**Kick-off: short ball screw linear stage**

Builders of small routers, dispensers and camera slides want a ready-made motorised axis that they can bolt down and wire to their own driver. Please design a ball screw linear stage for them. We expect to sell 1,500 a year.

**Performance**
- Stroke 100 mm; thrust 376 N in both directions, at up to 100 mm/s.
- Payload, centred on the carriage: 30 kg lying flat, 10 kg with the stage upright.
- Position within 0.1 mm over the stroke.
- 500 km of travel at full thrust.

**Room and mass**
- At most 300 mm long, 65 mm wide and 80 mm high, motor included, cable apart.
- At most 2.2 kg.
- Customers' tool plates overhang the carriage away from the motor. They must pass over everything at that end.

**Interfaces**
- Motor flange NEMA 23: holes on a 47.14 mm square, pilot 38.1 mm. The 31 mm hole square of NEMA 17 must be there too.
- Customers' drivers: two-phase, step and direction, 3 A, 36 V DC.
- Load face: four M4 threads on a 30 mm square.
- Mounting: M4 screws from below, through the customer's flat plate.
- M4 fixing points for limit switches on the fixed part and for their flags on the carriage. We supply neither switches nor driver.

**Surroundings**
- Dry indoor workshops with light dust.

**Cost and shop**
- Factory cost of 70 euros or less, for a price of about 130.
- We machine aluminium. We can't harden or grind steel, so precision steel parts are bought.
- Assembly is done by fitters without dial gauges. An end of the stage that comes off for service must go back without being set again.

---

**What the numbers ask for**

Full thrust through a 5 mm lead at 90 % efficiency takes 376 × 0.005 / (2π × 0.9) = 0.33 N m. At 100 mm/s the screw turns at 1,200 rpm. A stalled motor pushes harder: about 0.9 N m gives 1,000 N, so the structure is checked at that load.

**Decisions**

1. **Motor in line with the screw.** Folding it back beside the stage would save length, but a 57 mm motor beside a 42 mm stage is 99 mm wide, and 65 is allowed. In line, the stage is 278 mm long.

2. **A 56 mm long NEMA 23 stepper with 1.2 N m holding torque.** I estimate 0.55 N m at 1,200 rpm on 36 V, against the 0.33 needed. A 41 mm motor holds about 0.55 N m and would lose about half of that at speed, which is too little. A longer motor adds cost and mass for torque that the brief doesn't ask for.

3. **One rail under the screw.** Two rails beside a 28 mm nut need 28 + 2 × 27 = 82 mm with 12 mm rails, and still 68 mm with 9 mm rails. One MGN12 rail with a long block fits. A 376 N push at the load face, 15 mm above the screw, tips the block with 5.6 N m; catalogues rate this size at about 36 N m.

4. **Screw axis 43 mm above the mounting face.** The carriage's underside lies at 25 mm, then come 4 mm for the floor and the pocket over the guide block, and the nut's radius of 14 mm. The motor hangs 14.5 mm clear of the customer's plate, which leaves room for its cable. The top is at 71.5 mm.

5. **Thrust taken at the far end, in a bearing pair.** The motor's own bearings sit against a wave washer and would let the screw shift, so they mustn't take thrust. Two sealed 7900 angular contact bearings (25°, each 10 × 22 × 6), back to back and lightly preloaded, take it both ways in the end plate. A single 6900 would cost less and fit an 8 mm plate, but I estimate that it gives 0.07 mm each way, and that plate bends by another 0.04 mm: 0.18 mm when full thrust reverses. Also, 376 N of pure thrust is more than the quarter of its static rating, about 320 N, that catalogues advise for so small a bearing. In the pair, eleven 3.2 mm balls carry 376 / (11 × 0.42) = 81 N each and give about 0.00044 × (81² / 3.2)^(1/3) / 0.42 = 0.013 mm. With 100 N added for preload the equivalent load is 0.87 × 476 = 414 N, so by calculation the pair lasts (2,400 / 414)³ million turns of 5 mm, about 970 km. At 1,000 N its static safety is 1,060 / (0.38 × 1,000) = 2.8. The journal is ground to k5, since a tighter fit would swell the inner rings and drive up the preload.

6. **A rigid coupling, and no bearing at the motor end.** The motor's front bearing carries the near end of the screw through the coupling. A flexible coupling can't do that; it would call for another bearing and its housing. The price is alignment, which decision 7 settles. The coupling holds the rotor 0.2 mm back on its wave washer. This takes up bearing movement and heat growth: 20 K × 11.5 × 10⁻⁶ × 200 mm = 0.05 mm.

7. **Dowels set the plates.** Two 3 mm pins in each end of the base locate each plate, so fitters need no dial gauge and a plate goes back where it was. The jig for the pin holes locates in the milled rail seat.

8. **Motor plate 8 mm thick, end plate 14 mm for the bearing pair, each on two M5 screws.** Outward thrust tips the end plate about its lower edge. At 1,000 N each screw sees 1,000 × 42.3 / 7.8 / 2 = 2.7 kN, against a preload of about 5 / (0.2 × 0.005) = 5 kN. At the screw row, counting only the 24 mm of width outside the counterbores, bending gives 34,500 / 784 = 44 MPa. 6061-T6 carries that.

9. **End plate lower than the load face.** Its top is at 57.5 mm and the load face at 58 mm, so a flat tool plate passes over with 0.5 mm to spare.

10. **An extruded base.** The section has five nut slots: one under the rail, one in each side and two underneath. Milling them from solid bar would take long cuts on every base; a die spread over 1,500 a year is cheaper. Nuts under the rail also save tapping eight holes.

**How each piece is made**

- Base: 6063-T6 extrusion, sawn; rail seat and ends milled in one set-up, then tapped and reamed through the jig.
- Motor plate and end plate: 6061-T6, milled from flat bar, 12 mm for the motor plate and 16 mm for the end plate. In each, the dowel holes are cut in one set-up with the pilot recess or the bearing seat.
- Carriage: 6061-T6, milled from flat bar. Holes that cross the nut seat are drilled before it is bored.
- Coupling: 6061-T6, turned with one reamed 8 mm bore, then slit and tapped.
- All but the base are anodised.
- Bought: motor, C7 ball screw 16 × 5 with its nut and machined ends, rail and block, pair of end bearings, dowels, nuts and screws.

**Wiring**

Four 0.5 mm² leads leave the underside of the motor in one sleeve and end stripped for the driver's terminals. The brake needs two more, and a supply that drops out with the motor's current. No cable moves.

**Assembly**

1. Press the dowels into the base. Slide in the M4 nuts: four in one side slot, two in each foot slot.
2. Slide in the rail with its nuts started on their screws, and tighten. Run on the block.
3. Screw the carriage to the block through its access holes. The nut covers these screws afterwards.
4. Slide screw and nut in from the motor side, and lock the nut with two cone point screws.
5. Fix the bearing pair, backs together, in the end plate, press it onto the journal, and fit the plate screws and the end screw.
6. Fit the coupling and the motor plate.
7. Set the motor on its pilot with a 0.2 mm feeler under the flange. Tighten the coupling, pull the feeler, then tighten the motor screws.

For service, either plate comes off and returns on its dowels. For the end plate, run the carriage to the motor end, take out the four retaining screws from inside and draw the plate off the bearing pair, which stays on the journal with its end screw. Don't pull the pair off with the plate: the bearing nearer the motor can't take that pull and would come apart. The motor comes off first for the motor plate, on which it sits, and for a new bearing pair, which is pressed on with the screw's drive end backed. Refitting the motor needs the feeler again only if the coupling has come off its shaft.

**Check against the brief**

- Stroke 100 mm: met; 114.5 mm between the stops.
- 376 N at 100 mm/s: to be tested. The torque margin rests on an estimate, and 24 V would barely do.
- Payload: 30 kg flat is 294 N on the guide, against a static rating of about 5,900 N: met. 10 kg upright takes 98 N of the 376 N and, with its centre 100 mm above the load face, tips the block with 98 × 0.115 = 11 N m, against about 36. Met up to that height for strength, but not for life.
- Position within 0.1 mm: not shown when the load keeps one direction. The lead error of 0.05 mm and the screw's heat growth up to the nut, 20 × 11.5 × 10⁻⁶ × 150 = 0.035 mm, leave 0.015 mm for the motor's step error and changes of load; to be worked out and tested. Missed when full thrust reverses. The bearing pair gives 0.013 mm each way, and the end plate bends by about 376 × 34.5³ / (3 × 69,000 × 9,604) = 0.008 mm outward, together 0.034 mm. But a plain nut's play can add 0.05 mm and the C7 lead error another 0.05 mm, which makes 0.13 mm, or 0.17 mm with the heat growth. Even without play 0.12 mm would remain, so the screw needs a finer lead grade too. How little play the nut's maker can hold with selected balls has to be worked out before release; the model's screw set still has the plain nut.
- 500 km: missed by the guide with the upright load 100 mm high; otherwise to be tested. At a dynamic rating of about 3,700 N the block lasts 50 × (36 × 3.7 / 5.9 / 11.3)³ = 400 km, and less with the rest of the thrust. A stronger guide or a lower height limit has to be worked out before release. The end bearing pair's calculated life covers it; the pair, the nut and the guide are to be tested.
- Size: met without the brake; 278.2 × 57 × 71.5 mm, with the end screw's head.
- Mass: met without the brake, on an estimate of 1.9 kg.
- Tool plate clearance: met, 0.5 mm.
- Interfaces: NEMA 23, load face, mounting and switch points met; the supply too for the motor, while the brake's is still open. The NEMA 17 holes are there, but nothing centres that motor, and its shaft needs another coupling.
- Refitting without setting: met for the plates by the dowels; missed for the motor, which comes off for work on the motor plate or for a new bearing pair and needs its feeler again. The coupling must stay on the motor shaft, with only its screw-side clamp screw taken out, since a loosened head would catch in the motor plate's 23 mm bore; against the thread's shoulder it then sets the 0.2 mm itself. About 0.05 mm of misalignment may remain and put up to 90 N on the motor's front bearing; to be tested.
- Light dust: wipers, block seals and bearing shields only, with no cover; to be tested.
- Cost: not costed; quotes and shop times must be set against the 70 euros before release. The rigid coupling and extruded base serve it; the bearing pair, its thicker bar and the brake go against it.

One weak spot can't stay: there is no brake, so an upright load runs down when the current is off and can crush a hand. Before release the motor needs a spring-applied brake for well over 98 × 0.005 / (2π) = 0.08 N m; whether one fits the 22 mm of length and about 0.3 kg left has to be worked out. The model has neither the brake nor its leads.

Weak spots still open: there are no buffers, and the 1,000 N check doesn't cover a run into a stop at speed. Buffers have to be worked out; until then the controller must keep clear of both stops. The carriage is only 1 mm thick above the nut, so tools should bear on its sides.

design.py (build123d, millimetres) builds the pieces and their assembly, and ends with product, the parts list, where each made piece names the folder of its shop programs. Its other words: bodies: what moves as one, the first standing still; joins: how the copies of a body hold; joints: a tree, each at 0 in the pose drawn; stops: copies that meet at the end of a range; couples: gears, screws, belts and cables; cables: drawn only; order: each copy with the way it comes from, and how far; show: about six seconds of the product at work; carries: the load of its use; yearly: how many are made in a year; spec: the ratings, loads, sizes and flows of such a product; drives: what moves each axis; tools: tool points with their payload; unit: two parts of one bought reducer or screw. Part 1 of 2:

FILE: design.py
"""Ball screw stage 100 mm stroke: a NEMA 23 stepper drives a carriage along one MGN12 rail.

The screw lies along +x, and x = 0 is the inner face of the motor plate. Pieces that lie along the
screw are built along their own Z, with their X across the stage and their Y up.
"""

import math

from build123d import *


# Ratings: stroke, thrust in N
STROKE, THRUST = 100, 376

# Layout
AXIS_H = 43
WIDTH = 42
CARRIAGE_AT = 77.5
EDGE = 0.3  # edge break and chamfer of holes
LEAD_IN = 0.5
DRILL_POINT = 140
PITCH = {1.6: 0.35, 3: 0.5, 4: 0.7, 5: 0.8, 6: 1}
TAP_DRILL = {3: 2.5, 4: 3.3, 5: 4.2, 6: 5}

# Base
BASE_L, BASE_H, BASE_R = 200, 24, 0.4
CHANNEL_W, CHANNEL_Z = 28, 14
SEAT_W, SEAT_Z = 12.05, 12.5  # takes the MGN12 rail
RAIL_SLOT = (3.2, 1.8, 6.4, 3.5)  # neck, lip, width and depth of the room for M3 square nuts
NUT_SLOT = (4.2, 1.5, 7.4, 3)  # the same for M4 square nuts
SIDE_SLOT_Z = 18
FOOT_SLOT_SPAN, FOOT_NUT_SPAN = 20, 150  # two mounting slots underneath, each with two nuts for the buyer's M4 screws
PORT_SPAN, PORT_Z, PORT_THREAD, PORT_DEPTH = 28, 8.5, 5, 16  # screw ports for the plates

# Plates
PLATE_T, END_PLATE_T = 8, 14  # the end plate takes a bearing pair; its counterbores are deeper by the difference
PLATE_HOLE, PLATE_CBORE, PLATE_CBORE_DEPTH, PLATE_SCREW_L = 5.5, 9, 5.2, 16
PLATE_LIFT = 0.4  # the plates end this far above the mounting face
DOWEL_D, DOWEL_L, DOWEL_OUT, DOWEL_SPAN, DOWEL_Z = 3, 10, 3, 36, 3  # two ISO 2338 pins put each plate on the screw axis
DOWEL_PRESS, DOWEL_SLIP, DOWEL_DRILL = 2.99, 3.02, 2.8  # their reamed holes in the base and in the plates, and the drill before
DOWEL_DEPTH, REAM_OVER = 3.5, 0.5  # reamed depth in the end plate; the drill goes this far past a blind reamed hole
MOTOR_PLATE_R, MOTOR_PLATE_BORE = 4, 23
NEMA23_W, NEMA23_HOLES, NEMA23_PILOT = 57, 47.14, 38.1
RECESS_DEPTH = 2.5  # for the NEMA 23 pilot
NEMA17_HOLES, NEMA17_HOLE, NEMA17_CBORE, NEMA17_CBORE_DEPTH = 31, 3.4, 6, 3.5
MOTOR_THREAD, MOTOR_SCREW_L = 4, 14  # the tips stand a little out of the plate, beyond the carriage's travel
END_PLATE_TOP, END_PLATE_CORNER, END_PLATE_BORE = 57.5, 0.5, 15  # the top lies under the load face, so that a tool plate passes over it

# The screw's fixed bearings: a 7900 pair, back to back in an H7 seat of the end plate, with all rings clamped
END_BEARING_BORE, END_BEARING_D, END_BEARING_W, END_RING_D, END_SEAT_DEPTH = 10, 22, 6, 13.8, 13
END_PAIR_W = 2 * END_BEARING_W
END_BEARING_X = BASE_L + END_SEAT_DEPTH - END_PAIR_W
END_BEARINGS = [END_BEARING_X, END_BEARING_X + END_BEARING_W]
# Its screws have ultra-low heads: thread, length, head diameter, head height and key
RETAINER, END_SCREW = (4, 6, 9, 0.9, 2), (6, 10, 12, 1.2, 3)
RETAINER_CIRCLE, RETAINER_ANGLE, RETAINER_CBORE, RETAINER_DEPTH = 28, 30, 9.4, 6  # four sunk heads reach over the outer ring
RETAINER_NIP = 0.55  # the ring stands this far above their counterbores' floors, so that they press even the narrowest ISO 492 pair on its shoulder
RETAINER_FLOOR, RETAINER_DRILLED = END_SEAT_DEPTH - END_PAIR_W + RETAINER_NIP, RETAINER_DEPTH + 1.5 * PITCH[RETAINER[0]]
END_SCREW_DEPTH, END_SCREW_GAP = 12, 0.6  # the journal ends short of the inner ring's face, on which the end screw's head bears

# Carriage
CARRIAGE_L, CARRIAGE_H, CARRIAGE_Z = 60, 33, 25
CARRIAGE_AXIS = AXIS_H - CARRIAGE_Z
LOAD_HOLES, LOAD_THREAD, LOAD_DEPTH = 30, 4, 7.5
FLANK_SPAN, FLANK_THREAD, FLANK_DEPTH = 18, 4, 5.5
TAP_OVER = 1.2  # the drill goes this far past a blind thread
LOCK_X, LOCK_THREAD, LOCK_L = -22.5, 6, 8
LOCK_TIP, LOCK_THREAD_L = 1.5, 6  # cone point of 90 degrees
ACCESS_D, BLOCK_HOLE, BLOCK_FLOOR = 6.2, 3.4, 3
NUT_SEAT_DEPTH, SCREW_PASS = 45.5, 19
BLOCK_SEAT = (54, 27.05, 0.5, 4.5)  # length, width, depth, corner radius; takes the MGN12H block

# Coupling
COUPLING_D, COUPLING_L, COUPLING_X, COUPLING_BORE = 20, 25, 1, 8
COUPLING_TURN, COUPLING_CHAMFER, SLIT = 12, 0.7, 0.6
CLAMP_OFFSET, CLAMP_SPAN, CLAMP_SEAT = 6.5, 13.5, 4
CLAMP_THREAD, CLAMP_HOLE, CLAMP_CBORE, CLAMP_L = 3, 3.2, 6, 12  # heads and tips stand a little out of the round

# Ball screw set 1605
SCREW_D, LEAD, THREAD_L = 16, 5, 173
THREAD_X = COUPLING_X + COUPLING_L
SHAFT_D, DRIVE_END_L, JOURNAL_D, COLLAR_D = 7.99, 12, 10.004, 12  # h7 for the coupling, k5 and a collar for the bearing pair
NECK_D = 10  # between the thread's end and the end plate
BALL_D, BALL_CIRCLE, TRACK_R = 3.175, 16.5, 1.65
FLARE, SEAM_R = (1.1, 2.2, 7.1), 0.12  # the rolled flanks: half width at their foot and on the ball circle, radius of the foot
NUT_D, NUT_L, NUT_BORE, NUT_PLAY = 28, 45, 17.2, 0.02  # flangeless nut
# A vee groove runs round the nut a little short of the lock screws, whose cones so wedge it against its shoulder at any angle
GROOVE_DEPTH, GROOVE_OFFSET = 2, 0.25
NUT_X = CARRIAGE_AT - CARRIAGE_L / 2 + NUT_SEAT_DEPTH - NUT_L
WIPER_D, WIPER_W, NUT_LIP, NUT_MOUTH = 22, 4, 1.5, 16.6  # each wiper lies behind a steel lip, which is what meets the coupling
DEFLECTOR_L, DEFLECTOR_W, FIRST_DEFLECTOR_X, CIRCUITS = 12, 8, 62.5, 3
TRACK_BALLS, TRACK_FROM = 14, 35  # balls under load in a circuit, and the angle from its deflector at which they begin
CROSSING = [(-17, 1.1, 9.6), (0, 0, 9.9), (17, -1.1, 9.6)]  # angle, shift and radius of the balls that cross the crest

# Guide MGN12 with a long block
RAIL_W, RAIL_H, RAIL_L, RAIL_PITCH, RAIL_SCREWS = 12, 8, 192, 25, 8
RAIL_HOLE, RAIL_CBORE, RAIL_CBORE_DEPTH, RAIL_THREAD, RAIL_SCREW_L = 3.5, 6, 4.5, 3, 8
GUIDE_BALL_D, GUIDE_TRACK_R, GUIDE_BALLS = 2.381, 1.21, 31
GUIDE_Y, GUIDE_Z, RETURN_R = 6.2, 6, 2.2
BLOCK_W, BLOCK_L, BLOCK_TOP, BLOCK_UNDER, BLOCK_GAP = 27, 32.4, 13, 3, 0.4
BLOCK_HOLES, BLOCK_THREAD, BLOCK_THREAD_DEPTH, BLOCK_SCREW_L = 20, 3, 3.5, 6
END_CAP_L, END_SEAL_L, END_CAP_STEP, SEAL_PRESS = 5, 1.5, 0.7, 0.2
CAP_SCREW_D, CAP_SCREW_L, CAP_SCREW_SPAN, CAP_SCREW_Z = 1.6, 10, 14, 10

# Shields of all ball bearings: gap to the inner ring on the diameter, and outside diameter
SHIELD_GAP, SHIELD_D = 0.5, 19

# Square nuts: width, thickness, thread
RAIL_NUT, SLOT_NUT, SLOT_NUTS = (5.5, 2.4, RAIL_THREAD), (7, 2.2, 4), 4

# Stepper motor; its Z runs from the flange toward the screw
MOTOR_L, FRONT_CAP_L, REAR_CAP_L, FLANGE_T, FLANGE_HOLE = 56, 11, 12, 5, 5
STACK_L = MOTOR_L - FRONT_CAP_L - REAR_CAP_L
FLUTE_AT, FLUTE_R, FLUTE_BLEND = 19, 4.5, 2.5
PILOT_H, PILOT_PLAY = 1.6, 0.04
TIE_X, TIE_Y, TIE_L, TIE_HOLE, TIE_NOTCH, TIE_NOTCH_DEPTH = 25, 15.8, 50, 3.2, 6.4, 2.6
TIE_THREAD, TIE_SPARE = 3, 1.5
MOTOR_SHAFT_L, SHAFT_FLAT = 21, (15, 0.5)
WINDOW, STATOR_BORE, SHOE_R, POLE_W, POLES, POLE_TEETH = 25, 34.2, 19, 6, 8, 6
ROTOR_D, ROTOR_L, ROTOR_TEETH, TOOTH_GAP, TOOTH_DEPTH = 34, 30, 50, 1.2, 0.7  # it has more end room than the wave washer has travel
BEARING_BORE, BEARING_D, BEARING_W, INNER_RING_D = 8, 22, 7, 12.5  # 608
ROTOR_FLOAT = 0.2  # the coupling holds the rotor this far back on its wave washer, with the front bearing off its shoulder
MAGNET_D, MAGNET_T, CUP_GAP = 30, 3, 0.6
LINER, RIM_H, COIL_T, COIL_FROM, COIL_TO = 0.5, 4, 3, 19.8, 24.2
FRONT_ROOM, REAR_ROOM, SPIGOT_H, BEARING_RELIEF = 7.5, 10, 0.8, 17
FRONT_BEARING_Z, REAR_BEARING_Z, WAVE_H, SPACER_D = -8.5, -53.5, 0.8, 11  # the wave washer is drawn flat
STACK_MIDDLE = -FRONT_CAP_L - STACK_L / 2
SPACER_L = FRONT_BEARING_Z - STACK_MIDDLE - ROTOR_L / 2
BOARD_T, BOARD_W = 1, 20
GROMMET_W, GROMMET_T, EXIT_Z, LEAD_D, SLEEVE_D = 9, 3.3, 6.8, 1.6, 5
PADS = [(6, -19.5), (13, -17)]

# Motor leads
EXIT_TURN, SLEEVE_BEND, STRIPPED = -50, 15, 6

# Travel of the carriage's middle: from the nut's steel face meeting the coupling to the carriage meeting the end plate
TRAVEL = (THREAD_X - NUT_X, BASE_L - CARRIAGE_L / 2 - CARRIAGE_AT)

FROM_ZERO = (Align.CENTER, Align.CENTER, Align.MIN)
TO_ZERO = (Align.CENTER, Align.CENTER, Align.MAX)
STANDING = (Align.CENTER, Align.MIN)


def pair(span, y=0):
    return [(-span / 2, y), (span / 2, y)]


def square(side):
    return pair(side, -side / 2) + pair(side, side / 2)


def point_length(d):
    return d / 2 / math.tan(math.radians(DRILL_POINT / 2))


def hole(*steps, mouth=EDGE, point=False):
    """What drills take out below z = 0: steps of (diameter, depth), a chamfered mouth and the last drill's point."""
    (first, _), (last, depth) = steps[0], steps[-1]
    outline, top = [(0, 0), (first / 2 + mouth, 0)], mouth
    for d, end in steps:
        outline += [(d / 2, -top), (d / 2, -end)]
        top = end
    outline.append((0, -depth - point * point_length(last)))
    with BuildPart() as cut:
        with BuildSketch(Plane.XZ):
            Polygon(*dict.fromkeys(outline), align=None)
        revolve(axis=Axis.Z)
    return cut.part


def blind_thread(d, depth):
    return hole((d, depth), (TAP_DRILL[d], depth + TAP_OVER), point=True)


def blind_reamed(d, depth):
    return hole((d, depth), (DOWEL_DRILL, depth + REAM_OVER), point=True)


def turned(*outline):
    """A round piece about Z from the (radius, z) corners of its half section."""
    with BuildPart() as piece:
        with BuildSketch(Plane.XZ):
            Polygon(*outline, align=None)
        revolve(axis=Axis.Z)
    return piece.part


def ring(outside, bore, length):
    return turned((bore / 2, 0), (outside / 2, 0), (outside / 2, length), (bore / 2, length))


# ---------------------------------------------------------------- made pieces


def tee_slot(neck, lip, width, depth):
    """A nut slot that runs in along +Y from a face at y = 0."""
    with BuildSketch() as slot:
        Rectangle(neck, lip, align=STANDING)
        with Locations((0, lip)):
            Rectangle(width, depth, align=STANDING)
    return slot.sketch


def base_section(seat_stock=0):
    """The base's section; it is extruded with stock in the rail seat."""
    with BuildSketch() as section:
        Rectangle(WIDTH, BASE_H, align=STANDING)
        with Locations((0, CHANNEL_Z)):
            Rectangle(CHANNEL_W, BASE_H, align=STANDING, mode=Mode.SUBTRACT)
        with Locations((0, SEAT_Z + seat_stock)):
            Rectangle(SEAT_W - 2 * seat_stock, BASE_H, align=STANDING, mode=Mode.SUBTRACT)
        with Locations((0, SEAT_Z)):
            Rectangle(RAIL_SLOT[0], BASE_H, align=STANDING, mode=Mode.SUBTRACT)
            add(tee_slot(*RAIL_SLOT), rotation=180, mode=Mode.SUBTRACT)
        with Locations(*[Location((side * WIDTH / 2, SIDE_SLOT_Z), side * 90) for side in (-1, 1)], *pair(FOOT_SLOT_SPAN)):
            add(tee_slot(*NUT_SLOT), mode=Mode.SUBTRACT)
        fillet([v for v in section.vertices() if seat_stock or abs(v.X) > SEAT_W / 2 + 0.01 or v.Y < SEAT_Z - 0.01], BASE_R)
        with Locations(*pair(PORT_SPAN, PORT_Z)):
            Circle(TAP_DRILL[PORT_THREAD] / 2, mode=Mode.SUBTRACT)
    return section.sketch


def make_base():
    with BuildPart() as base:
        extrude(base_section(), BASE_L, dir=(0, 0, 1))
        with Locations(Plane.XY.offset(BASE_L), Plane((0, 0, 0), x_dir=(-1, 0, 0), z_dir=(0, 0, -1))):
            with Locations(*pair(PORT_SPAN, PORT_Z)):
                add(hole((PORT_THREAD, PORT_DEPTH)), mode=Mode.SUBTRACT)
            with Locations(*pair(DOWEL_SPAN, DOWEL_Z)):
                add(blind_reamed(DOWEL_PRESS, DOWEL_L - DOWEL_OUT), mode=Mode.SUBTRACT)
    return base.part


# Each plate has its origin on the screw axis, in its outer face; its inner face is at z = its thickness.
INNER_FACE, END_INNER_FACE = Plane.XY.offset(PLATE_T), Plane.XY.offset(END_PLATE_T)
OUTER_FACE = Plane((0, 0, 0), x_dir=(-1, 0, 0), z_dir=(0, 0, -1))
PLATE_SCREWS, PLATE_DOWELS, PLATE_FOOT = pair(PORT_SPAN, PORT_Z - AXIS_H), pair(DOWEL_SPAN, DOWEL_Z - AXIS_H), (0, PLATE_LIFT - AXIS_H)
RETAINERS = [point for side in (-1, 1)
             for point in pair(RETAINER_CIRCLE * math.cos(math.radians(RETAINER_ANGLE)), side * RETAINER_CIRCLE / 2 * math.sin(math.radians(RETAINER_ANGLE)))]


def plate_blank(outline, thick=PLATE_T):
    """What both plates share: broken edges, and the counterbored holes for the screws into the base."""
    with BuildPart() as plate:
        extrude(outline, thick)
        chamfer(plate.edges().filter_by(Plane.XY), EDGE)
        with Locations(OUTER_FACE), Locations(*PLATE_SCREWS):
            add(hole((PLATE_CBORE, PLATE_CBORE_DEPTH + thick - PLATE_T), (PLATE_HOLE, thick)), mode=Mode.SUBTRACT)
    return plate.part


def make_motor_plate():
    with BuildSketch() as outline, Locations(PLATE_FOOT):
        RectangleRounded(NEMA23_W, AXIS_H + NEMA23_W / 2 - PLATE_LIFT, MOTOR_PLATE_R, align=STANDING)
    with BuildPart() as plate:
        add(plate_blank(outline.sketch))
        with Locations(OUTER_FACE):
            add(hole((NEMA23_PILOT, RECESS_DEPTH)), mode=Mode.SUBTRACT)
        with Locations(OUTER_FACE, INNER_FACE), Locations(*square(NEMA23_HOLES)):
            add(hole((MOTOR_THREAD, PLATE_T / 2)), mode=Mode.SUBTRACT)
        with Locations(INNER_FACE):
            add(hole((MOTOR_PLATE_BORE, PLATE_T)), mode=Mode.SUBTRACT)
            with Locations(*PLATE_DOWELS):
                add(hole((DOWEL_SLIP, PLATE_T)), mode=Mode.SUBTRACT)
            with Locations(*square(NEMA17_HOLES)):  # the NEMA 17 hole square, unused with this motor
                add(hole((NEMA17_CBORE, NEMA17_CBORE_DEPTH), (NEMA17_HOLE, PLATE_T)), mode=Mode.SUBTRACT)
    return plate.part


def make_end_plate():
    with BuildSketch() as outline:
        with Locations(PLATE_FOOT):
            Rectangle(WIDTH, END_PLATE_TOP - PLATE_LIFT, align=STANDING)
        chamfer(outline.vertices(), END_PLATE_CORNER)
    with BuildPart() as plate:
        add(plate_blank(outline.sketch, END_PLATE_T))
        with Locations(END_INNER_FACE):
            add(hole((END_BEARING_D, END_SEAT_DEPTH), mouth=LEAD_IN), mode=Mode.SUBTRACT)
            with Locations(*PLATE_DOWELS):
                add(blind_reamed(DOWEL_SLIP, DOWEL_DEPTH), mode=Mode.SUBTRACT)
        with Locations(END_INNER_FACE.offset(-RETAINER_FLOOR)), Locations(*RETAINERS):
            Cylinder(RETAINER_CBORE / 2, RETAINER_FLOOR, align=FROM_ZERO, mode=Mode.SUBTRACT)
            add(hole((RETAINER[0], RETAINER_DEPTH), (TAP_DRILL[RETAINER[0]], RETAINER_DRILLED)), mode=Mode.SUBTRACT)
        with Locations(OUTER_FACE):
            add(hole((END_PLATE_BORE, END_PLATE_T)), mode=Mode.SUBTRACT)
    return plate.part


# The carriage has its origin in the middle of its underside, with X along the screw.
FLANK_HOLES = [(0, CARRIAGE_H / 2 + side * FLANK_SPAN / 2) for side in (-1, 1)]


def make_carriage():
    seat_l, seat_w, seat_depth, seat_r = BLOCK_SEAT
    with BuildPart() as carriage:
        Box(CARRIAGE_L, WIDTH, CARRIAGE_H, align=FROM_ZERO)
        chamfer(carriage.edges(), EDGE)
        with BuildSketch():
            RectangleRounded(seat_l, seat_w, seat_r)
        extrude(amount=seat_depth, mode=Mode.SUBTRACT)
        with Locations(Plane((-CARRIAGE_L / 2, 0, CARRIAGE_AXIS), z_dir=(-1, 0, 0))):
            add(hole((NUT_D, NUT_SEAT_DEPTH)), mode=Mode.SUBTRACT)
        with Locations(Plane((CARRIAGE_L / 2, 0, CARRIAGE_AXIS), z_dir=(1, 0, 0))):
            add(hole((SCREW_PASS, CARRIAGE_L / 2)), mode=Mode.SUBTRACT)
        with Locations(Plane.XY.offset(CARRIAGE_H)):
            with Locations(*square(LOAD_HOLES)):
                add(blind_thread(LOAD_THREAD, LOAD_DEPTH), mode=Mode.SUBTRACT)
            with Locations(*square(BLOCK_HOLES)):
                add(hole((ACCESS_D, CARRIAGE_H - seat_depth - BLOCK_FLOOR), (BLOCK_HOLE, CARRIAGE_H)), mode=Mode.SUBTRACT)
        for side in (-1, 1):
            with Locations(*[Plane((x, side * WIDTH / 2, z), z_dir=(0, side, 0)) for x, z in FLANK_HOLES]):
                add(blind_thread(FLANK_THREAD, FLANK_DEPTH), mode=Mode.SUBTRACT)
            with Locations(Plane((LOCK_X, side * WIDTH / 2, CARRIAGE_AXIS), z_dir=(0, side, 0))):
                add(hole((LOCK_THREAD, WIDTH / 2)), mode=Mode.SUBTRACT)
    return carriage.part


CLAMPS = [(COUPLING_L + side * CLAMP_SPAN) / 2 for side in (-1, 1)]


def make_coupling():
    """The long slit opens toward +X; the cross slit parts the two jaws on the -Y side, where the screw heads lie."""
    with BuildPart() as coupling:
        Cylinder(COUPLING_D / 2, COUPLING_L, align=FROM_ZERO)
        chamfer(coupling.edges().filter_by(GeomType.CIRCLE), COUPLING_CHAMFER)
        with Locations(Plane.XY.offset(COUPLING_L), OUTER_FACE):
            add(hole((COUPLING_BORE, COUPLING_L / 2)), mode=Mode.SUBTRACT)
        with Locations(*[Plane((CLAMP_OFFSET, -COUPLING_D / 2, z), z_dir=(0, -1, 0)) for z in CLAMPS]):
            add(hole((CLAMP_CBORE, COUPLING_D / 2 - CLAMP_SEAT), (CLAMP_HOLE, COUPLING_D / 2), (CLAMP_THREAD, COUPLING_D), mouth=0), mode=Mode.SUBTRACT)
        Box(COUPLING_D, SLIT, COUPLING_L, align=(Align.MIN, Align.CENTER, Align.MIN), mode=Mode.SUBTRACT)
        with Locations((0, 0, COUPLING_L / 2)):
            Box(2 * COUPLING_D, COUPLING_D, SLIT, align=(Align.CENTER, Align.MAX, Align.CENTER), mode=Mode.SUBTRACT)
    return coupling.part


# ---------------------------------------------------------------- ball screw set


def track_turn(rolled=False):
    """One right-hand turn of the ball track from +X; a rolled one has flared flanks and a seam along the crest."""
    foot, mouth, foot_r = FLARE
    with BuildPart() as track:
        with BuildLine() as turn:
            Helix(LEAD, LEAD, BALL_CIRCLE / 2)
        with BuildSketch(Plane.XZ):
            with Locations((BALL_CIRCLE / 2, 0)):
                Circle(TRACK_R)
            if rolled:
                Polygon((foot_r, -foot), (BALL_CIRCLE / 2, -mouth), (BALL_CIRCLE / 2, mouth), (foot_r, foot), align=None)
                with Locations((SCREW_D / 2, LEAD / 2)):
                    Circle(SEAM_R)
        sweep(path=turn.wire(), is_frenet=True)
    return track.part


JOURNAL_END = END_BEARING_X + END_PAIR_W - END_SCREW_GAP - THREAD_X


def make_ball_screw():
    """z = 0 is the shoulder against the coupling."""
    neck_end, collar_end = BASE_L - THREAD_X, END_BEARING_X - THREAD_X
    with BuildPart() as screw:
        Cylinder(SCREW_D / 2, THREAD_L, align=FROM_ZERO)
        with Locations(*[(0, 0, x - THREAD_X) for x in range(THREAD_X // LEAD * LEAD - LEAD, BASE_L + LEAD, LEAD)]):
            add(track_turn(rolled=True), mode=Mode.SUBTRACT)
        add(turned((0, -DRIVE_END_L), (SHAFT_D / 2 - LEAD_IN, -DRIVE_END_L), (SHAFT_D / 2, LEAD_IN - DRIVE_END_L), (SHAFT_D / 2, 0), (0, 0)))
        add(turned((0, THREAD_L), (NECK_D / 2, THREAD_L), (NECK_D / 2, neck_end), (COLLAR_D / 2, neck_end), (COLLAR_D / 2, collar_end),
                   (JOURNAL_D / 2, collar_end), (JOURNAL_D / 2, JOURNAL_END - LEAD_IN), (JOURNAL_D / 2 - LEAD_IN, JOURNAL_END), (0, JOURNAL_END)))
        with Locations((0, 0, JOURNAL_END)):
            add(blind_thread(END_SCREW[0], END_SCREW_DEPTH), mode=Mode.SUBTRACT)
    return screw.part


# Each circuit's deflector stands over a crest: its place along the nut and its angle.
DEFLECTORS = [(FIRST_DEFLECTOR_X - NUT_X + k * LEAD * (1 + 1 / CIRCUITS), k * 360 / CIRCUITS) for k in range(CIRCUITS)]


def polar(angle, z, r):
    return Vector(r * math.cos(math.radians(angle)), r * math.sin(math.radians(angle)), z)


def circuit():
    """The ball centres of one circuit, about a deflector on +X."""
    angles = [TRACK_FROM + k * (360 - 2 * TRACK_FROM) / (TRACK_BALLS - 1) for k in range(TRACK_BALLS)]
    return [polar(a, LEAD * (a / 360 - 0.5), BALL_CIRCLE / 2) for a in angles] + [polar(*ball) for ball in CROSSING]


def deflector_pocket():
    with BuildPart() as pocket:
        with BuildSketch(Plane.YZ):
            SlotOverall(DEFLECTOR_L, DEFLECTOR_W)
        extrude(amount=NUT_D)
    return pocket.part


def make_ball_nut():
    groove = CARRIAGE_AT + LOCK_X - GROOVE_OFFSET - NUT_X
    with BuildPart() as nut:
        Cylinder((NUT_D - NUT_PLAY) / 2, NUT_L, align=FROM_ZERO)
        chamfer(nut.edges().filter_by(GeomType.CIRCLE), LEAD_IN)
        Cylinder(NUT_BORE / 2, NUT_L, align=FROM_ZERO, mode=Mode.SUBTRACT)
        with Locations(*[(0, 0, k * LEAD - NUT_X % LEAD) for k in range(NUT_L // LEAD + 1)]):
            add(track_turn(), mode=Mode.SUBTRACT)
        with Locations(Plane.XY, Plane((0, 0, NUT_L), z_dir=(0, 0, -1))):
            Cylinder(WIPER_D / 2, NUT_LIP + WIPER_W, align=FROM_ZERO, mode=Mode.SUBTRACT)
            add(ring(WIPER_D, NUT_MOUTH, NUT_LIP))
        with Locations(*[Location((0, 0, z), (0, 0, angle)) for z, angle in DEFLECTORS]):
            add(deflector_pocket(), mode=Mode.SUBTRACT)
        add(turned((NUT_D / 2 - GROOVE_DEPTH, groove), (NUT_D / 2, groove - GROOVE_DEPTH), (NUT_D / 2, groove + GROOVE_DEPTH)), mode=Mode.SUBTRACT)
    return nut.part


def make_deflector():
    """Its S-shaped channel lifts the balls over the crest and sets them back by one turn."""
    balls = circuit()
    with BuildPart() as deflector:
        Cylinder(NUT_D / 2 - 0.1, NUT_L)
        Cylinder(NUT_BORE / 2, NUT_L, mode=Mode.SUBTRACT)
        add(deflector_pocket(), mode=Mode.INTERSECT)
        with BuildLine() as way:
            Spline(*balls[TRACK_BALLS - 2:], *balls[:2])
        with BuildSketch(Plane(way.line @ 0, z_dir=way.line % 0)):
            Circle(TRACK_R + 0.05)
        sweep(path=way.line, mode=Mode.SUBTRACT)
    return deflector.part


def make_wiper():
    lip = SCREW_D / 2 + 0.1
    return turned((lip, 0), (WIPER_D / 2, 0), (WIPER_D / 2, WIPER_W), (NUT_BORE / 2, WIPER_W), (lip, WIPER_W / 2))


def make_balls(d, centres):
    """The balls of one circuit."""
    with BuildPart() as balls, Locations(*centres):
        Sphere(d / 2)
    return balls.part


# ---------------------------------------------------------------- guide: X along the rail, z = 0 on the rail seat

RAIL_HOLES = [(k - (RAIL_SCREWS - 1) / 2) * RAIL_PITCH for k in range(RAIL_SCREWS)]


def make_rail():
    with BuildPart() as rail:
        with BuildSketch(Plane.YZ) as section:
            Rectangle(RAIL_W, RAIL_H, align=STANDING)
            chamfer(section.vertices(), LEAD_IN)
            with Locations(*pair(2 * GUIDE_Y, GUIDE_Z)):
                Circle(GUIDE_TRACK_R, mode=Mode.SUBTRACT)
        extrude(amount=RAIL_L / 2, both=True)
        with Locations(*[(x, 0, RAIL_H) for x in RAIL_HOLES]):
            add(hole((RAIL_CBORE, RAIL_CBORE_DEPTH), (RAIL_HOLE, RAIL_H), mouth=0.4), mode=Mode.SUBTRACT)
    return rail.part


def block_section(step=0, gap=BLOCK_GAP):
    with BuildSketch() as section:
        with Locations((0, BLOCK_UNDER)):
            Rectangle(BLOCK_W - step, BLOCK_TOP - BLOCK_UNDER - step, align=STANDING)
        chamfer(section.vertices(), EDGE)
        Rectangle(RAIL_W + 2 * gap, RAIL_H + gap, align=STANDING, mode=Mode.SUBTRACT)
        with Locations(*pair(CAP_SCREW_SPAN, CAP_SCREW_Z)):
            Circle(CAP_SCREW_D / 2, mode=Mode.SUBTRACT)
    return section.sketch


def make_guide_block():
    with BuildPart() as block:
        with BuildSketch(Plane.YZ):
            add(block_section())
            with Locations(*pair(CAP_SCREW_SPAN, CAP_SCREW_Z)):
                Circle(CAP_SCREW_D / 2)
            with Locations(*pair(2 * GUIDE_Y, GUIDE_Z), *pair(2 * GUIDE_Y + 4 * RETURN_R, GUIDE_Z)):
                Circle(GUIDE_TRACK_R, mode=Mode.SUBTRACT)
        extrude(amount=BLOCK_L / 2, both=True)
        with Locations((0, 0, BLOCK_TOP)), Locations(*square(BLOCK_HOLES)):
            add(hole((BLOCK_THREAD, BLOCK_THREAD_DEPTH), (TAP_DRILL[BLOCK_THREAD], BLOCK_THREAD_DEPTH + TAP_OVER)), mode=Mode.SUBTRACT)
        with PolarLocations(BLOCK_L / 2, 2), Locations(Plane.YZ), Locations(*pair(CAP_SCREW_SPAN, CAP_SCREW_Z)):
            Cylinder(CAP_SCREW_D / 2, CAP_SCREW_L / 2, align=TO_ZERO, mode=Mode.SUBTRACT)
    return block.part


def make_block_end_cap():
    """Turns the balls from the loaded track into the return bore."""
    with BuildPart() as cap:
        extrude(Plane.YZ * block_section(END_CAP_STEP), END_CAP_L, dir=(1, 0, 0))
        with Locations(*[(0, side * (GUIDE_Y + RETURN_R), GUIDE_Z) for side in (-1, 1)]):
            Torus(RETURN_R, GUIDE_TRACK_R + 0.05, mode=Mode.SUBTRACT)
    return cap.part


def make_block_seal():
    with BuildPart() as seal:
        extrude(Plane.YZ * block_section(END_CAP_STEP, gap=-SEAL_PRESS), END_SEAL_L, dir=(1, 0, 0))
    return seal.part


def guide_circuit():
    loop = SlotCenterToCenter(BLOCK_L, 2 * RETURN_R).wire()
    return [loop @ (k / GUIDE_BALLS) + Vector(0, GUIDE_Y + RETURN_R, GUIDE_Z) for k in range(GUIDE_BALLS)]


# ---------------------------------------------------------------- stepper motor

TIES = pair(2 * TIE_X, -TIE_Y) + pair(2 * TIE_X, TIE_Y)


def motor_outline():
    """A square whose corners are fluted for the mounting screws."""
    with BuildSketch() as outline:
        Rectangle(NEMA23_W, 2 * FLUTE_AT)
        Rectangle(2 * FLUTE_AT, NEMA23_W)
        fillet([v for v in outline.vertices() if math.isclose(abs(v.X), abs(v.Y))], FLUTE_R)
        fillet([v for v in outline.vertices() if math.isclose(abs(v.X) + abs(v.Y), NEMA23_W / 2 + FLUTE_AT)], FLUTE_BLEND)
    return outline.sketch


def octagon(flats):
    with BuildSketch() as shape:
        RegularPolygon(flats, POLES, major_radius=False, rotation=180 / POLES)
    return shape.sketch


def motor_cap(length, room):
    """An end cap that closes the stack at z = 0 and reaches to z = length: room for the coils, and a hub that centres in the stator."""
    with BuildPart() as cap:
        extrude(motor_outline(), length, dir=(0, 0, 1))
        extrude(octagon(WINDOW + 0.2), room, dir=(0, 0, 1), mode=Mode.SUBTRACT)
        with Locations((0, 0, -SPIGOT_H)):
            Cylinder(STATOR_BORE / 2, room + SPIGOT_H, align=FROM_ZERO)
    return cap.part


def make_motor_front_cap():
    seat_end = FRONT_CAP_L + FRONT_BEARING_Z + BEARING_W + ROTOR_FLOAT
    with BuildPart() as cap:
        with BuildSketch(Plane.XY.offset(FRONT_CAP_L)):
            RectangleRounded(NEMA23_W, NEMA23_W, MOTOR_PLATE_R)
            add(motor_outline(), mode=Mode.SUBTRACT)
            with Locations(*square(NEMA23_HOLES)):
                Circle(FLANGE_HOLE / 2, mode=Mode.SUBTRACT)
        extrude(amount=-FLANGE_T)
        add(motor_cap(FRONT_CAP_L, FRONT_ROOM))
        with Locations((0, 0, FRONT_CAP_L)):
            Cylinder((NEMA23_PILOT - PILOT_PLAY) / 2, PILOT_H, align=FROM_ZERO)
        chamfer(cap.edges().sort_by(Axis.Z)[-1], EDGE)
        with Locations((0, 0, -SPIGOT_H)):
            Cylinder(BEARING_D / 2, seat_end + SPIGOT_H, align=FROM_ZERO, mode=Mode.SUBTRACT)
        Cylinder(BEARING_RELIEF / 2, seat_end + 0.5, align=FROM_ZERO, mode=Mode.SUBTRACT)
        Hole(SHAFT_D / 2 + 0.5)
        with Locations(*TIES):
            Hole(TIE_HOLE / 2)
        with BuildSketch(Plane.XY.offset(FRONT_CAP_L)), Locations(*[(x + math.copysign(TIE_NOTCH / 2, x), y) for x, y in TIES]):
            SlotCenterToCenter(TIE_NOTCH, TIE_NOTCH)
        extrude(amount=-TIE_NOTCH_DEPTH, mode=Mode.SUBTRACT)
    return cap.part


TIE_DEPTH = TIE_L + TIE_NOTCH_DEPTH - FRONT_CAP_L - STACK_L + TIE_SPARE


def make_motor_rear_cap():
    seat_end = -REAR_BEARING_Z - FRONT_CAP_L - STACK_L + WAVE_H
    with BuildPart() as cap:
        add(motor_cap(REAR_CAP_L, REAR_ROOM))
        chamfer(cap.faces().sort_by(Axis.Z)[-1].edges(), LEAD_IN)
        with Locations((0, 0, -SPIGOT_H)):
            Cylinder(BEARING_D / 2, seat_end + SPIGOT_H, align=FROM_ZERO, mode=Mode.SUBTRACT)
        Hole(SHAFT_D / 2 + 0.5)
        with Locations(*TIES):
            Cylinder(TIE_THREAD / 2, TIE_DEPTH, align=FROM_ZERO, mode=Mode.SUBTRACT)
        with Locations((0, -NEMA23_W / 2, 0)):
            Box(GROMMET_W, 2 * GROMMET_T + 1, REAR_ROOM, align=FROM_ZERO, mode=Mode.SUBTRACT)
    return cap.part


def make_motor_stator():
    # Eight poles of six teeth; the laminations are drawn as one stack
    tooth = 360 / ROTOR_TEETH
    half = (POLE_TEETH - 0.5) * tooth / 2
    with BuildSketch() as pole:
        Polygon((0, 0), polar(-half, 0, WINDOW), polar(half, 0, WINDOW), align=None)
        Circle(SHOE_R, mode=Mode.INTERSECT)
        Rectangle(WINDOW + 1, POLE_W, align=(Align.MIN, Align.CENTER))
        Circle(STATOR_BORE / 2, mode=Mode.SUBTRACT)
        with PolarLocations(STATOR_BORE / 2, POLE_TEETH - 1, -(POLE_TEETH - 2) * tooth / 2, (POLE_TEETH - 1) * tooth):
            Rectangle(2 * TOOTH_DEPTH, TOOTH_GAP, mode=Mode.SUBTRACT)
    with BuildPart() as stator:
        with BuildSketch():
            add(motor_outline())
            add(octagon(WINDOW), mode=Mode.SUBTRACT)
            with PolarLocations(0, POLES):
                add(pole.sketch)
            with Locations(*TIES):
                Circle(TIE_HOLE / 2, mode=Mode.SUBTRACT)
        extrude(amount=STACK_L)
    return stator.part


def make_motor_insulator():
    """Lines half of the stack's length from its face at z = 0, and fences the coils' ends."""
    neck_from, half = COIL_FROM - LINER, STACK_L / 2 - LINER
    with BuildPart() as insulator:
        with BuildSketch():
            add(octagon(WINDOW))
            add(octagon(COIL_TO), mode=Mode.SUBTRACT)
        extrude(amount=RIM_H)
        with PolarLocations(neck_from, POLES):
            Box(LINER, POLE_W + 2 * COIL_T, RIM_H, align=(Align.MIN, Align.CENTER, Align.MIN))
            with Locations((0, 0, -half)):
                Box(WINDOW - neck_from, POLE_W + 2 * LINER, half + LINER, align=(Align.MIN, Align.CENTER, Align.MIN))
                Box(WINDOW - neck_from, POLE_W, half, align=(Align.MIN, Align.CENTER, Align.MIN), mode=Mode.SUBTRACT)
    return insulator.part


def make_motor_coil():
    """The winding of the pole on +X, about the middle of the stack."""
    inner_w, inner_l = POLE_W + 2 * LINER, STACK_L + 2 * LINER
    with BuildPart() as coil:
        with BuildSketch(Plane.YZ.offset(COIL_FROM)):
            RectangleRounded(inner_w + 2 * COIL_T, inner_l + 2 * COIL_T, COIL_T)
            Rectangle(inner_w, inner_l, mode=Mode.SUBTRACT)
        extrude(amount=COIL_TO - COIL_FROM)
    return coil.part


def make_motor_rotor():
    """One of two toothed cups; its hollow at z = 0 takes half of the magnet."""
    with BuildPart() as cup:
        with BuildSketch(Plane.XY.offset(CUP_GAP / 2)):
            Circle(ROTOR_D / 2)
            Circle(SHAFT_D / 2, mode=Mode.SUBTRACT)
            with PolarLocations(ROTOR_D / 2, ROTOR_TEETH):
                Rectangle(2 * TOOTH_DEPTH, TOOTH_GAP, mode=Mode.SUBTRACT)
        extrude(amount=(ROTOR_L - CUP_GAP) / 2)
        Cylinder(MAGNET_D / 2, MAGNET_T, mode=Mode.SUBTRACT)
    return cup.part


def make_motor_shaft():
    flat_l, flat_depth = SHAFT_FLAT
    with BuildPart() as shaft:
        with Locations((0, 0, REAR_BEARING_Z)):
            Cylinder(SHAFT_D / 2, MOTOR_SHAFT_L - REAR_BEARING_Z, align=FROM_ZERO)
        chamfer(shaft.edges().filter_by(GeomType.CIRCLE), 0.4)
        with Locations((SHAFT_D / 2, 0, MOTOR_SHAFT_L)):
            Box(2 * flat_depth, SHAFT_D, flat_l, align=TO_ZERO, mode=Mode.SUBTRACT)
    return shaft.part


def make_motor_board():
    """Joins the coils into two phases and takes the four leads."""
    with BuildPart() as board:
        with BuildSketch():
            add(octagon(WINDOW))
            Circle(COIL_FROM - LINER, mode=Mode.SUBTRACT)
            Rectangle(2 * BOARD_W, WINDOW, align=(Align.CENTER, Align.MAX), mode=Mode.INTERSECT)
        extrude(amount=BOARD_T)
    return board.part


def make_motor_grommet():
    """Fills the notch in the underside of the rear cap, and keeps the sleeve off its edges."""
    with BuildPart() as grommet:
        Box(GROMMET_W, GROMMET_T, REAR_ROOM, align=(Align.CENTER, Align.MIN, Align.MIN))
        with Locations(Plane((0, 0, EXIT_Z), z_dir=(0, -1, 0))):
            Hole(SLEEVE_D / 2 + 0.1)
    return grommet.part


def make_motor_magnet():
    return ring(MAGNET_D, SHAFT_D, MAGNET_T)


def make_motor_spacer():
    return ring(SPACER_D, SHAFT_D, SPACER_L)


def make_motor_wave_washer():
    return ring(BEARING_D - 2 * EDGE, BEARING_RELIEF, WAVE_H)


# ---------------------------------------------------------------- standard parts


def make_bearing_inner(ring_d, bore, width):
    return ring(ring_d, bore, width)


def make_bearing_outer(outside, ring_d, width):
    # One ring with its two shields; balls and cage are left out
    side = [((ring_d + SHIELD_GAP) / 2, EDGE), (SHIELD_D / 2, EDGE), (SHIELD_D / 2, 0), (outside / 2 - EDGE, 0), (outside / 2, EDGE)]
    return turned(*side, *[(r, width - z) for r, z in reversed(side)])


def make_dowel():
    r = DOWEL_D / 2
    return turned((0, 0), (r - EDGE, 0), (r, EDGE), (r, DOWEL_L - EDGE), (r - EDGE, DOWEL_L), (0, DOWEL_L))


def screw_body(d, length, head):
    """The shank below z = 0, under a head given as the (radius, z) corners of its outline."""
    tip = 0.12 * d
    return turned((0, -length), (d / 2 - tip, -length), (d / 2, tip - length), (d / 2, 0), *head, (0, head[-1][1]))


def with_socket(screw, key, top, depth):
    with BuildPart() as piece:
        add(screw)
        with BuildSketch(Plane.XY.offset(top)):
            RegularPolygon(key / 2, 6, major_radius=False)
        extrude(amount=-depth, mode=Mode.SUBTRACT)
    return piece.part


def make_cap_screw(d, length):
    head, key = {3: (5.5, 2.5), 4: (7, 3), 5: (8.5, 4)}[d]
    return with_socket(screw_body(d, length, [(head / 2, 0), (head / 2, 0.9 * d), (head / 2 - 0.08 * d, d)]), key, d, 0.55 * d)


def make_block_screw():
    return with_socket(screw_body(BLOCK_THREAD, BLOCK_SCREW_L, [(2.85, 0), (2.85, 0.3), (2.2, 1.15), (1.25, 1.65)]), 2, 1.65, 1.1)


def make_low_head_screw(d, length, head, high, key):
    return with_socket(screw_body(d, length, [(head / 2, 0), (head / 2, high - EDGE), (head / 2 - EDGE, high)]), key, high, key)


def make_lock_screw():
    r, tip = LOCK_THREAD / 2, LOCK_TIP / 2
    return with_socket(turned((0, -LOCK_L), (tip, -LOCK_L), (r, r - tip - LOCK_L), (r, -LEAD_IN), (r - LEAD_IN, 0), (0, 0)), r, 0, r)


def make_pan_screw(d, length):
    head, high = {1.6: (3.2, 1.3), 3: (5.6, 2.4)}[d]
    with BuildPart() as screw:
        add(screw_body(d, length, [(head / 2, 0), (head / 2, 0.45 * high), (0.42 * head, 0.8 * high), (0.28 * head, high)]))
        with Locations((0, 0, high)), PolarLocations(0, 2, 0, 180):
            Box(0.5 * head, 0.12 * head, 0.6 * high, align=TO_ZERO, mode=Mode.SUBTRACT)
    return screw.part


def make_square_nut(width, thickness, thread):
    with BuildPart() as nut:
        Box(width, width, thickness, align=FROM_ZERO)
        chamfer(nut.edges().filter_by(Axis.Z), EDGE)
        Hole(thread / 2)
    return nut.part


# ---------------------------------------------------------------- places


def along(x, y=0, z=AXIS_H, way=1):
    """The place of a piece whose Z runs along the screw (way = -1: toward the motor) and whose Y points up."""
    return Location(Plane((x, y, z), x_dir=(0, way, 0), z_dir=(way, 0, 0)))


def facing(side, x, y, z):
    return Location(Plane((x, y, z), x_dir=(1, 0, 0), z_dir=(0, side, 0)))

STACK_BACK = -PLATE_T - FRONT_CAP_L - STACK_L
MOTOR, NUT = along(-PLATE_T), along(NUT_X)
COUPLING = along(COUPLING_X) * Rot(0, 0, COUPLING_TURN)
STACK_ENDS = [along(-PLATE_T - FRONT_CAP_L), along(STACK_BACK, way=-1)]
BLOCK = Pos(CARRIAGE_AT, 0, SEAT_Z)
BLOCK_ENDS = [BLOCK * Rot(0, 0, turn) * Pos(BLOCK_L / 2, 0, 0) for turn in (0, 180)]
CIRCUIT_PLACES = [NUT * Location((0, 0, z), (0, 0, angle)) for z, angle in DEFLECTORS]
PLATE_SEATS = [(-PLATE_T + PLATE_CBORE_DEPTH, -1), (BASE_L + PLATE_T - PLATE_CBORE_DEPTH, 1)]
DOWEL_ENDS = [(-DOWEL_OUT, 1), (BASE_L + DOWEL_OUT, -1)]
SIDE_NUTS = [facing(1, (k + 0.5) * (SLOT_NUT[0] + 0.05), NUT_SLOT[1] + BASE_R - WIDTH / 2, SIDE_SLOT_Z - (NUT_SLOT[2] - SLOT_NUT[0]) / 2) for k in range(SLOT_NUTS)]
FOOT_NUTS = [Pos((BASE_L + end * FOOT_NUT_SPAN) / 2, y, z) for end in (-1, 1) for y, z in pair(FOOT_SLOT_SPAN, NUT_SLOT[1])]
LOCK_TOP = NUT_D / 2 - GROOVE_DEPTH + GROOVE_OFFSET + LOCK_TIP / 2 + LOCK_L

if __name__ == "__main__":
    inner_ring, outer_ring = make_bearing_inner(INNER_RING_D, BEARING_BORE, BEARING_W), make_bearing_outer(BEARING_D, INNER_RING_D, BEARING_W)
    rail_screw, rail_nut, slot_nut = make_cap_screw(RAIL_THREAD, RAIL_SCREW_L), make_square_nut(*RAIL_NUT), make_square_nut(*SLOT_NUT)
    plate_screw, motor_screw = make_cap_screw(PORT_THREAD, PLATE_SCREW_L), make_cap_screw(MOTOR_THREAD, MOTOR_SCREW_L)
    clamp_screw, block_screw, lock_screw = make_cap_screw(CLAMP_THREAD, CLAMP_L), make_block_screw(), make_lock_screw()
    nut_balls, deflector, wiper = make_balls(BALL_D, circuit()), make_deflector(), make_wiper()
    dowel, retainer = make_dowel(), make_low_head_screw(*RETAINER)
    block_balls, end_cap, seal, cap_screw = make_balls(GUIDE_BALL_D, guide_circuit()), make_block_end_cap(), make_block_seal(), make_pan_screw(CAP_SCREW_D, CAP_SCREW_L)
    insulator, coil, cup, tie = make_motor_insulator(), make_motor_coil(), make_motor_rotor(), make_pan_screw(TIE_THREAD, TIE_L)
    spacer = make_motor_spacer()
    end_outer, end_inner = make_bearing_outer(END_BEARING_D, END_RING_D, END_BEARING_W), make_bearing_inner(END_RING_D, END_BEARING_BORE, END_BEARING_W)
    assembly = Compound(children=[
        along(0, z=0) * make_base(),  # Base-1
        along(-PLATE_T) * make_motor_plate(),  # Motor plate-1
        along(BASE_L + END_PLATE_T, way=-1) * make_end_plate(),  # End plate-1
        *[along(x, y, z, way) * plate_screw for x, way in PLATE_SEATS for y, z in pair(PORT_SPAN, PORT_Z)],  # Plate screw
        *[along(x, y, z, way) * dowel for x, way in DOWEL_ENDS for y, z in pair(DOWEL_SPAN, DOWEL_Z)],  # Dowel
        *[place * slot_nut for place in SIDE_NUTS + FOOT_NUTS],  # Slot nut
        Pos(BASE_L / 2, 0, SEAT_Z) * make_rail(),  # Rail-1
        *[Pos(BASE_L / 2 + x, 0, SEAT_Z + RAIL_H - RAIL_CBORE_DEPTH) * rail_screw for x in RAIL_HOLES],  # Rail screw
        *[Pos(BASE_L / 2 + x, 0, SEAT_Z - RAIL_SLOT[1] - RAIL_NUT[1]) * rail_nut for x in RAIL_HOLES],  # Rail nut
        BLOCK * make_guide_block(),  # Guide block-1
        *[end * end_cap for end in BLOCK_ENDS],  # Block end cap
        *[end * Pos(END_CAP_L, 0, 0) * seal for end in BLOCK_ENDS],  # Block seal
        *[end * along(END_CAP_L + END_SEAL_L, y, z) * cap_screw for end in BLOCK_ENDS for y, z in pair(CAP_SCREW_SPAN, CAP_SCREW_Z)],  # Block cap screw
        *[BLOCK * Rot(0, 0, turn) * block_balls for turn in (0, 180)],  # Block balls
        Pos(CARRIAGE_AT, 0, CARRIAGE_Z) * make_carriage(),  # Carriage-1
        *[BLOCK * Pos(x, y, BLOCK_TOP + BLOCK_FLOOR) * block_screw for x, y in square(BLOCK_HOLES)],  # Block screw
        *[facing(side, CARRIAGE_AT + LOCK_X, side * LOCK_TOP, AXIS_H) * lock_screw for side in (-1, 1)],  # Lock screw
        along(THREAD_X) * make_ball_screw(),  # Ball screw-1
        NUT * make_ball_nut(),  # Ball nut-1
        *[place * deflector for place in CIRCUIT_PLACES],  # Deflector
        *[place * nut_balls for place in CIRCUIT_PLACES],  # Nut balls
        *[place * wiper for place in (along(NUT_X + NUT_LIP), along(NUT_X + NUT_L - NUT_LIP, way=-1))],  # Wiper
        *[along(x) * end_outer for x in END_BEARINGS],  # End bearing outer ring
        *[along(x) * end_inner for x in END_BEARINGS],  # End bearing inner ring
        *[along(END_BEARING_X, y, AXIS_H + z, way=-1) * retainer for y, z in RETAINERS],  # Retaining screw
        along(END_BEARING_X + END_PAIR_W) * make_low_head_screw(*END_SCREW),  # End screw-1
        COUPLING * make_coupling(),  # Coupling-1
        *[COUPLING * facing(-1, CLAMP_OFFSET, -CLAMP_SEAT, z) * clamp_screw for z in CLAMPS],  # Clamp screw
        STACK_ENDS[0] * make_motor_front_cap(),  # Motor front cap-1
        STACK_ENDS[1] * make_motor_rear_cap(),  # Motor rear cap-1
        along(STACK_BACK) * make_motor_stator(),  # Motor stator-1
        *[end * insulator for end in STACK_ENDS],  # Motor insulator
        *[MOTOR * Location((0, 0, STACK_MIDDLE), (0, 0, k * 360 / POLES)) * coil for k in range(POLES)],  # Motor coil
        STACK_ENDS[1] * Pos(0, 0, RIM_H) * make_motor_board(),  # Motor board-1
        STACK_ENDS[1] * Pos(0, -NEMA23_W / 2, 0) * make_motor_grommet(),  # Motor grommet-1
        *[MOTOR * Pos(x, y, -TIE_NOTCH_DEPTH) * tie for x, y in TIES],  # Motor tie screw
        *[MOTOR * Pos(0, 0, z) * outer_ring for z in (FRONT_BEARING_Z, REAR_BEARING_Z)],  # Motor bearing outer ring
        *[MOTOR * Pos(0, 0, z) * inner_ring for z in (FRONT_BEARING_Z, REAR_BEARING_Z)],  # Motor bearing inner ring
        MOTOR * Pos(0, 0, REAR_BEARING_Z - WAVE_H) * make_motor_wave_washer(),  # Motor wave washer-1
        MOTOR * Rot(0, 0, COUPLING_TURN) * make_motor_shaft(),  # Motor shaft-1
        *[MOTOR * Location((0, 0, STACK_MIDDLE), turn) * cup for turn in ((0, 0, 0), (180, 0, 180 / ROTOR_TEETH))],  # Motor rotor
        MOTOR * Pos(0, 0, STACK_MIDDLE - MAGNET_T / 2) * make_motor_magnet(),  # Motor magnet-1
        *[MOTOR * Pos(0, 0, z) * spacer for z in (FRONT_BEARING_Z - SPACER_L, REAR_BEARING_Z + BEARING_W)],  # Motor spacer
        *[MOTOR * Pos(x, y, -FLANGE_T) * Rot(180, 0, 0) * motor_screw for x, y in square(NEMA23_HOLES)],  # Motor screw
    ])


# ---------------------------------------------------------------- product


def copies(name, last, first=1):
    return [f"{name}-{k}" for k in range(first, last + 1)]


def tapped(d, start, end):
    return {"male": False, "d": d, "pitch": PITCH[d], "from": list(start), "to": list(end)}


def threaded(d, start, end):
    return {**tapped(d, (0, 0, start), (0, 0, end)), "male": True}


def unit(name, material, finish, grams, **more):
    return {"bought": name, "material": material, "finish": finish, "grams": grams, **more}


def low_head(sizes, grams):
    d, length, head, high, _ = sizes
    return unit(f"ultra-low head socket screw M{d} x {length}, head {head} x {high}, class 10.9", STEEL, BLACK_STEEL, grams, threads=[threaded(d, 0, -length)])


def headings(points):
    """At each point a cable heads from the point before to the point after."""
    legs = [(Vector(b) - Vector(a)).normalized() for a, b in zip(points, points[1:])]
    return [(a + b).normalized() for a, b in zip(legs[:1] + legs, legs + legs[-1:])]


def cable(d, finish, points, ways=None):
    return {"d": d, "finish": finish, "through": [["frame", list(point), list(way)] for point, way in zip(points, ways or headings(points))]}


def lead(finish, across, up, tail):
    """A motor lead from its pad on the connection board, through the sleeve and on to its stripped end."""
    pad_y, pad_z = PADS[across > 0]
    start = Vector(STACK_BACK - RIM_H - BOARD_T - LEAD_D / 2, -up * pad_y, AXIS_H + pad_z)
    sides = [(way.cross(Vector(0, 0, 1)) if abs(way.Z) < 1 else Vector(-1, 0, 0)).normalized() for way in SLEEVE_WAYS]
    inside = [Vector(point) + (side * across + side.cross(way) * up) * (LEAD_D / 2) for point, way, side in zip(SLEEVE, SLEEVE_WAYS, sides)]
    ways = [Vector(0, up, -0.4).normalized(), *SLEEVE_WAYS, *headings([inside[-1], *tail])[1:]]
    end = Vector(tail[-1])
    return [cable(LEAD_D, finish, [start, *inside, *tail], ways), cable(LEAD_D / 2, "tin", [end, end + ways[-1] * STRIPPED])]


STEPPER = "NEMA 23 stepper motor 57HBP56, 2 phases, 1.8 deg, 3 A, 1.2 N m"
BALL_SCREW = "ball screw 1605 C7 with flangeless nut, ends and lock groove machined to drawing"
GUIDE_BLOCK = "linear guide block MGN12H"
END_PAIR = "angular contact bearing pair 7900AC 2RZ, 10 x 22 x 6 each, back to back, light preload"
STEEL, BLACK_STEEL, BLACK_ANODISED = "steel", "blackened steel", "#2a2a2e anodised aluminium"
POLISHED = "chrome"  # polished steel with no plating

MOTOR_FIXED = ["Motor front cap-1", "Motor rear cap-1", "Motor stator-1", "Motor board-1", "Motor grommet-1", "Motor wave washer-1",
               *copies("Motor insulator", 2), *copies("Motor coil", POLES), *copies("Motor tie screw", 4), *copies("Motor bearing outer ring", 2)]
MOTOR_TURNING = ["Motor shaft-1", "Motor magnet-1", *copies("Motor rotor", 2), *copies("Motor spacer", 2), *copies("Motor bearing inner ring", 2)]
NUT_PARTS = ["Ball nut-1", *copies("Deflector", CIRCUITS), *copies("Wiper", 2), *copies("Nut balls", CIRCUITS)]
BLOCK_PARTS = ["Guide block-1", *copies("Block end cap", 2), *copies("Block seal", 2), *copies("Block cap screw", 4), *copies("Block balls", 2)]

EXIT = Vector(STACK_BACK - EXIT_Z, 0, AXIS_H - NEMA23_W / 2 + GROMMET_T)
DOWN, OUTWARD = Vector(0, 0, -1), polar(EXIT_TURN, 0, 1)
EXIT_BEND = [EXIT + (DOWN * math.sin(a) + OUTWARD * (1 - math.cos(a))) * SLEEVE_BEND for a in (0, math.pi / 4, math.pi / 2)]
SLEEVE = [*EXIT_BEND, (-41, -27, 3), (-37, -53, 3), (-33, -80, 3), (-37, -106, 3), (-56, -132, 3), (-85, -141, 3), (-104, -122, 4), (-94, -100, 6),
          (-70, -95, 9), (-50, -98, 12), (-35, -93, 13), (-22, -79, 13)]
SLEEVE_WAYS = [DOWN, (DOWN + OUTWARD).normalized(), OUTWARD, *headings(SLEEVE)[3:]]
LEADS = [
    *lead("#d02830 plastic", -1, -1, [(-18, -68, 8), (-27, -61, 9), (-36, -72, 10), (-36, -89, 8), (-25, -99, 3), (-20, -101, 2), (-5, -100, 1), (6, -91, 1)]),
    *lead("#10a080 plastic", 1, -1, [(-15, -69, 11), (-23, -63, 11), (-33, -73, 13), (-38, -87, 11), (-26, -99, 6), (-20, -101, 4), (-3, -95, 3), (13, -89, 3)]),
    *lead("#2850b0 plastic", -1, 1, [(-18, -69, 11), (-26, -64, 8), (-36, -75, 7), (-33, -89, 7), (-26, -96, 2), (-14, -96, 2), (-3, -91, 1)]),
    *lead("#f0d820 plastic", 1, 1, [(-11, -77, 20), (-15, -82, 30), (-27, -86, 23), (-35, -89, 11), (-24, -97, 6), (-11, -100, 5), (-1, -98, 4), (12, -92, 2)]),
]

product = {
    "name": "Ball screw linear stage 100 mm stroke",
    "yearly": 1500,
    "pieces": {
        "Base": {"folder": "base", "material": "aluminium 6063-T6", "finish": "aluminium"},
        "Motor plate": {"folder": "motor_plate", "material": "aluminium 6061-T6", "finish": BLACK_ANODISED},
        "End plate": {"folder": "end_plate", "material": "aluminium 6061-T6", "finish": BLACK_ANODISED},
        "Carriage": {"folder": "carriage", "material": "aluminium 6061-T6", "finish": BLACK_ANODISED},
        "Coupling": {"folder": "coupling", "material": "aluminium 6061-T6", "finish": "#1478c8 anodised aluminium"},
        "Plate screw": {"bought": f"ISO4762 M{PORT_THREAD}x{PLATE_SCREW_L}", "finish": BLACK_STEEL},
        "Motor screw": {"bought": f"ISO4762 M{MOTOR_THREAD}x{MOTOR_SCREW_L}", "finish": BLACK_STEEL},
        "Rail screw": {"bought": f"ISO4762 M{RAIL_THREAD}x{RAIL_SCREW_L}", "finish": BLACK_STEEL},
        "Clamp screw": {"bought": f"ISO4762 M{CLAMP_THREAD}x{CLAMP_L}", "finish": BLACK_STEEL},
        "Block screw": {"bought": f"ISO7380 M{BLOCK_THREAD}x{BLOCK_SCREW_L}", "finish": BLACK_STEEL},
        "Lock screw": unit(f"cone point set screw ISO 4027 M{LOCK_THREAD} x {LOCK_L}", "hardened steel", BLACK_STEEL, 0.9, threads=[threaded(LOCK_THREAD, 0, -LOCK_THREAD_L)]),
        "Rail nut": unit("square nut GB/T 39 M3", STEEL, "zinc steel", 0.4, threads=[tapped(RAIL_NUT[2], (0, 0, 0), (0, 0, RAIL_NUT[1]))]),
        "Slot nut": unit("square nut DIN 562 M4", STEEL, "zinc steel", 0.6, threads=[tapped(SLOT_NUT[2], (0, 0, 0), (0, 0, SLOT_NUT[1]))]),
        "Dowel": {"bought": f"ISO2338 {DOWEL_D}x{DOWEL_L}"},
        "End bearing outer ring": unit(END_PAIR, "bearing steel 100Cr6", STEEL, 6.5),
        "End bearing inner ring": unit(END_PAIR, "bearing steel 100Cr6", STEEL, 3.3),
        "Retaining screw": low_head(RETAINER, 1),
        "End screw": low_head(END_SCREW, 2.8),
        "Rail": unit(f"linear guide rail MGN12, {RAIL_L} long", "hardened steel", STEEL, 125),
        "Guide block": unit(GUIDE_BLOCK, "hardened steel", STEEL, 44, threads=[
            *[tapped(BLOCK_THREAD, (x, y, BLOCK_TOP), (x, y, BLOCK_TOP - BLOCK_THREAD_DEPTH)) for x, y in square(BLOCK_HOLES)],
            *[tapped(CAP_SCREW_D, (end * BLOCK_L / 2, y, z), (end * (BLOCK_L - CAP_SCREW_L) / 2, y, z)) for end in (-1, 1) for y, z in pair(CAP_SCREW_SPAN, CAP_SCREW_Z)]]),
        "Block end cap": unit(GUIDE_BLOCK, "acetal (POM)", "#207040 plastic", 1.1),
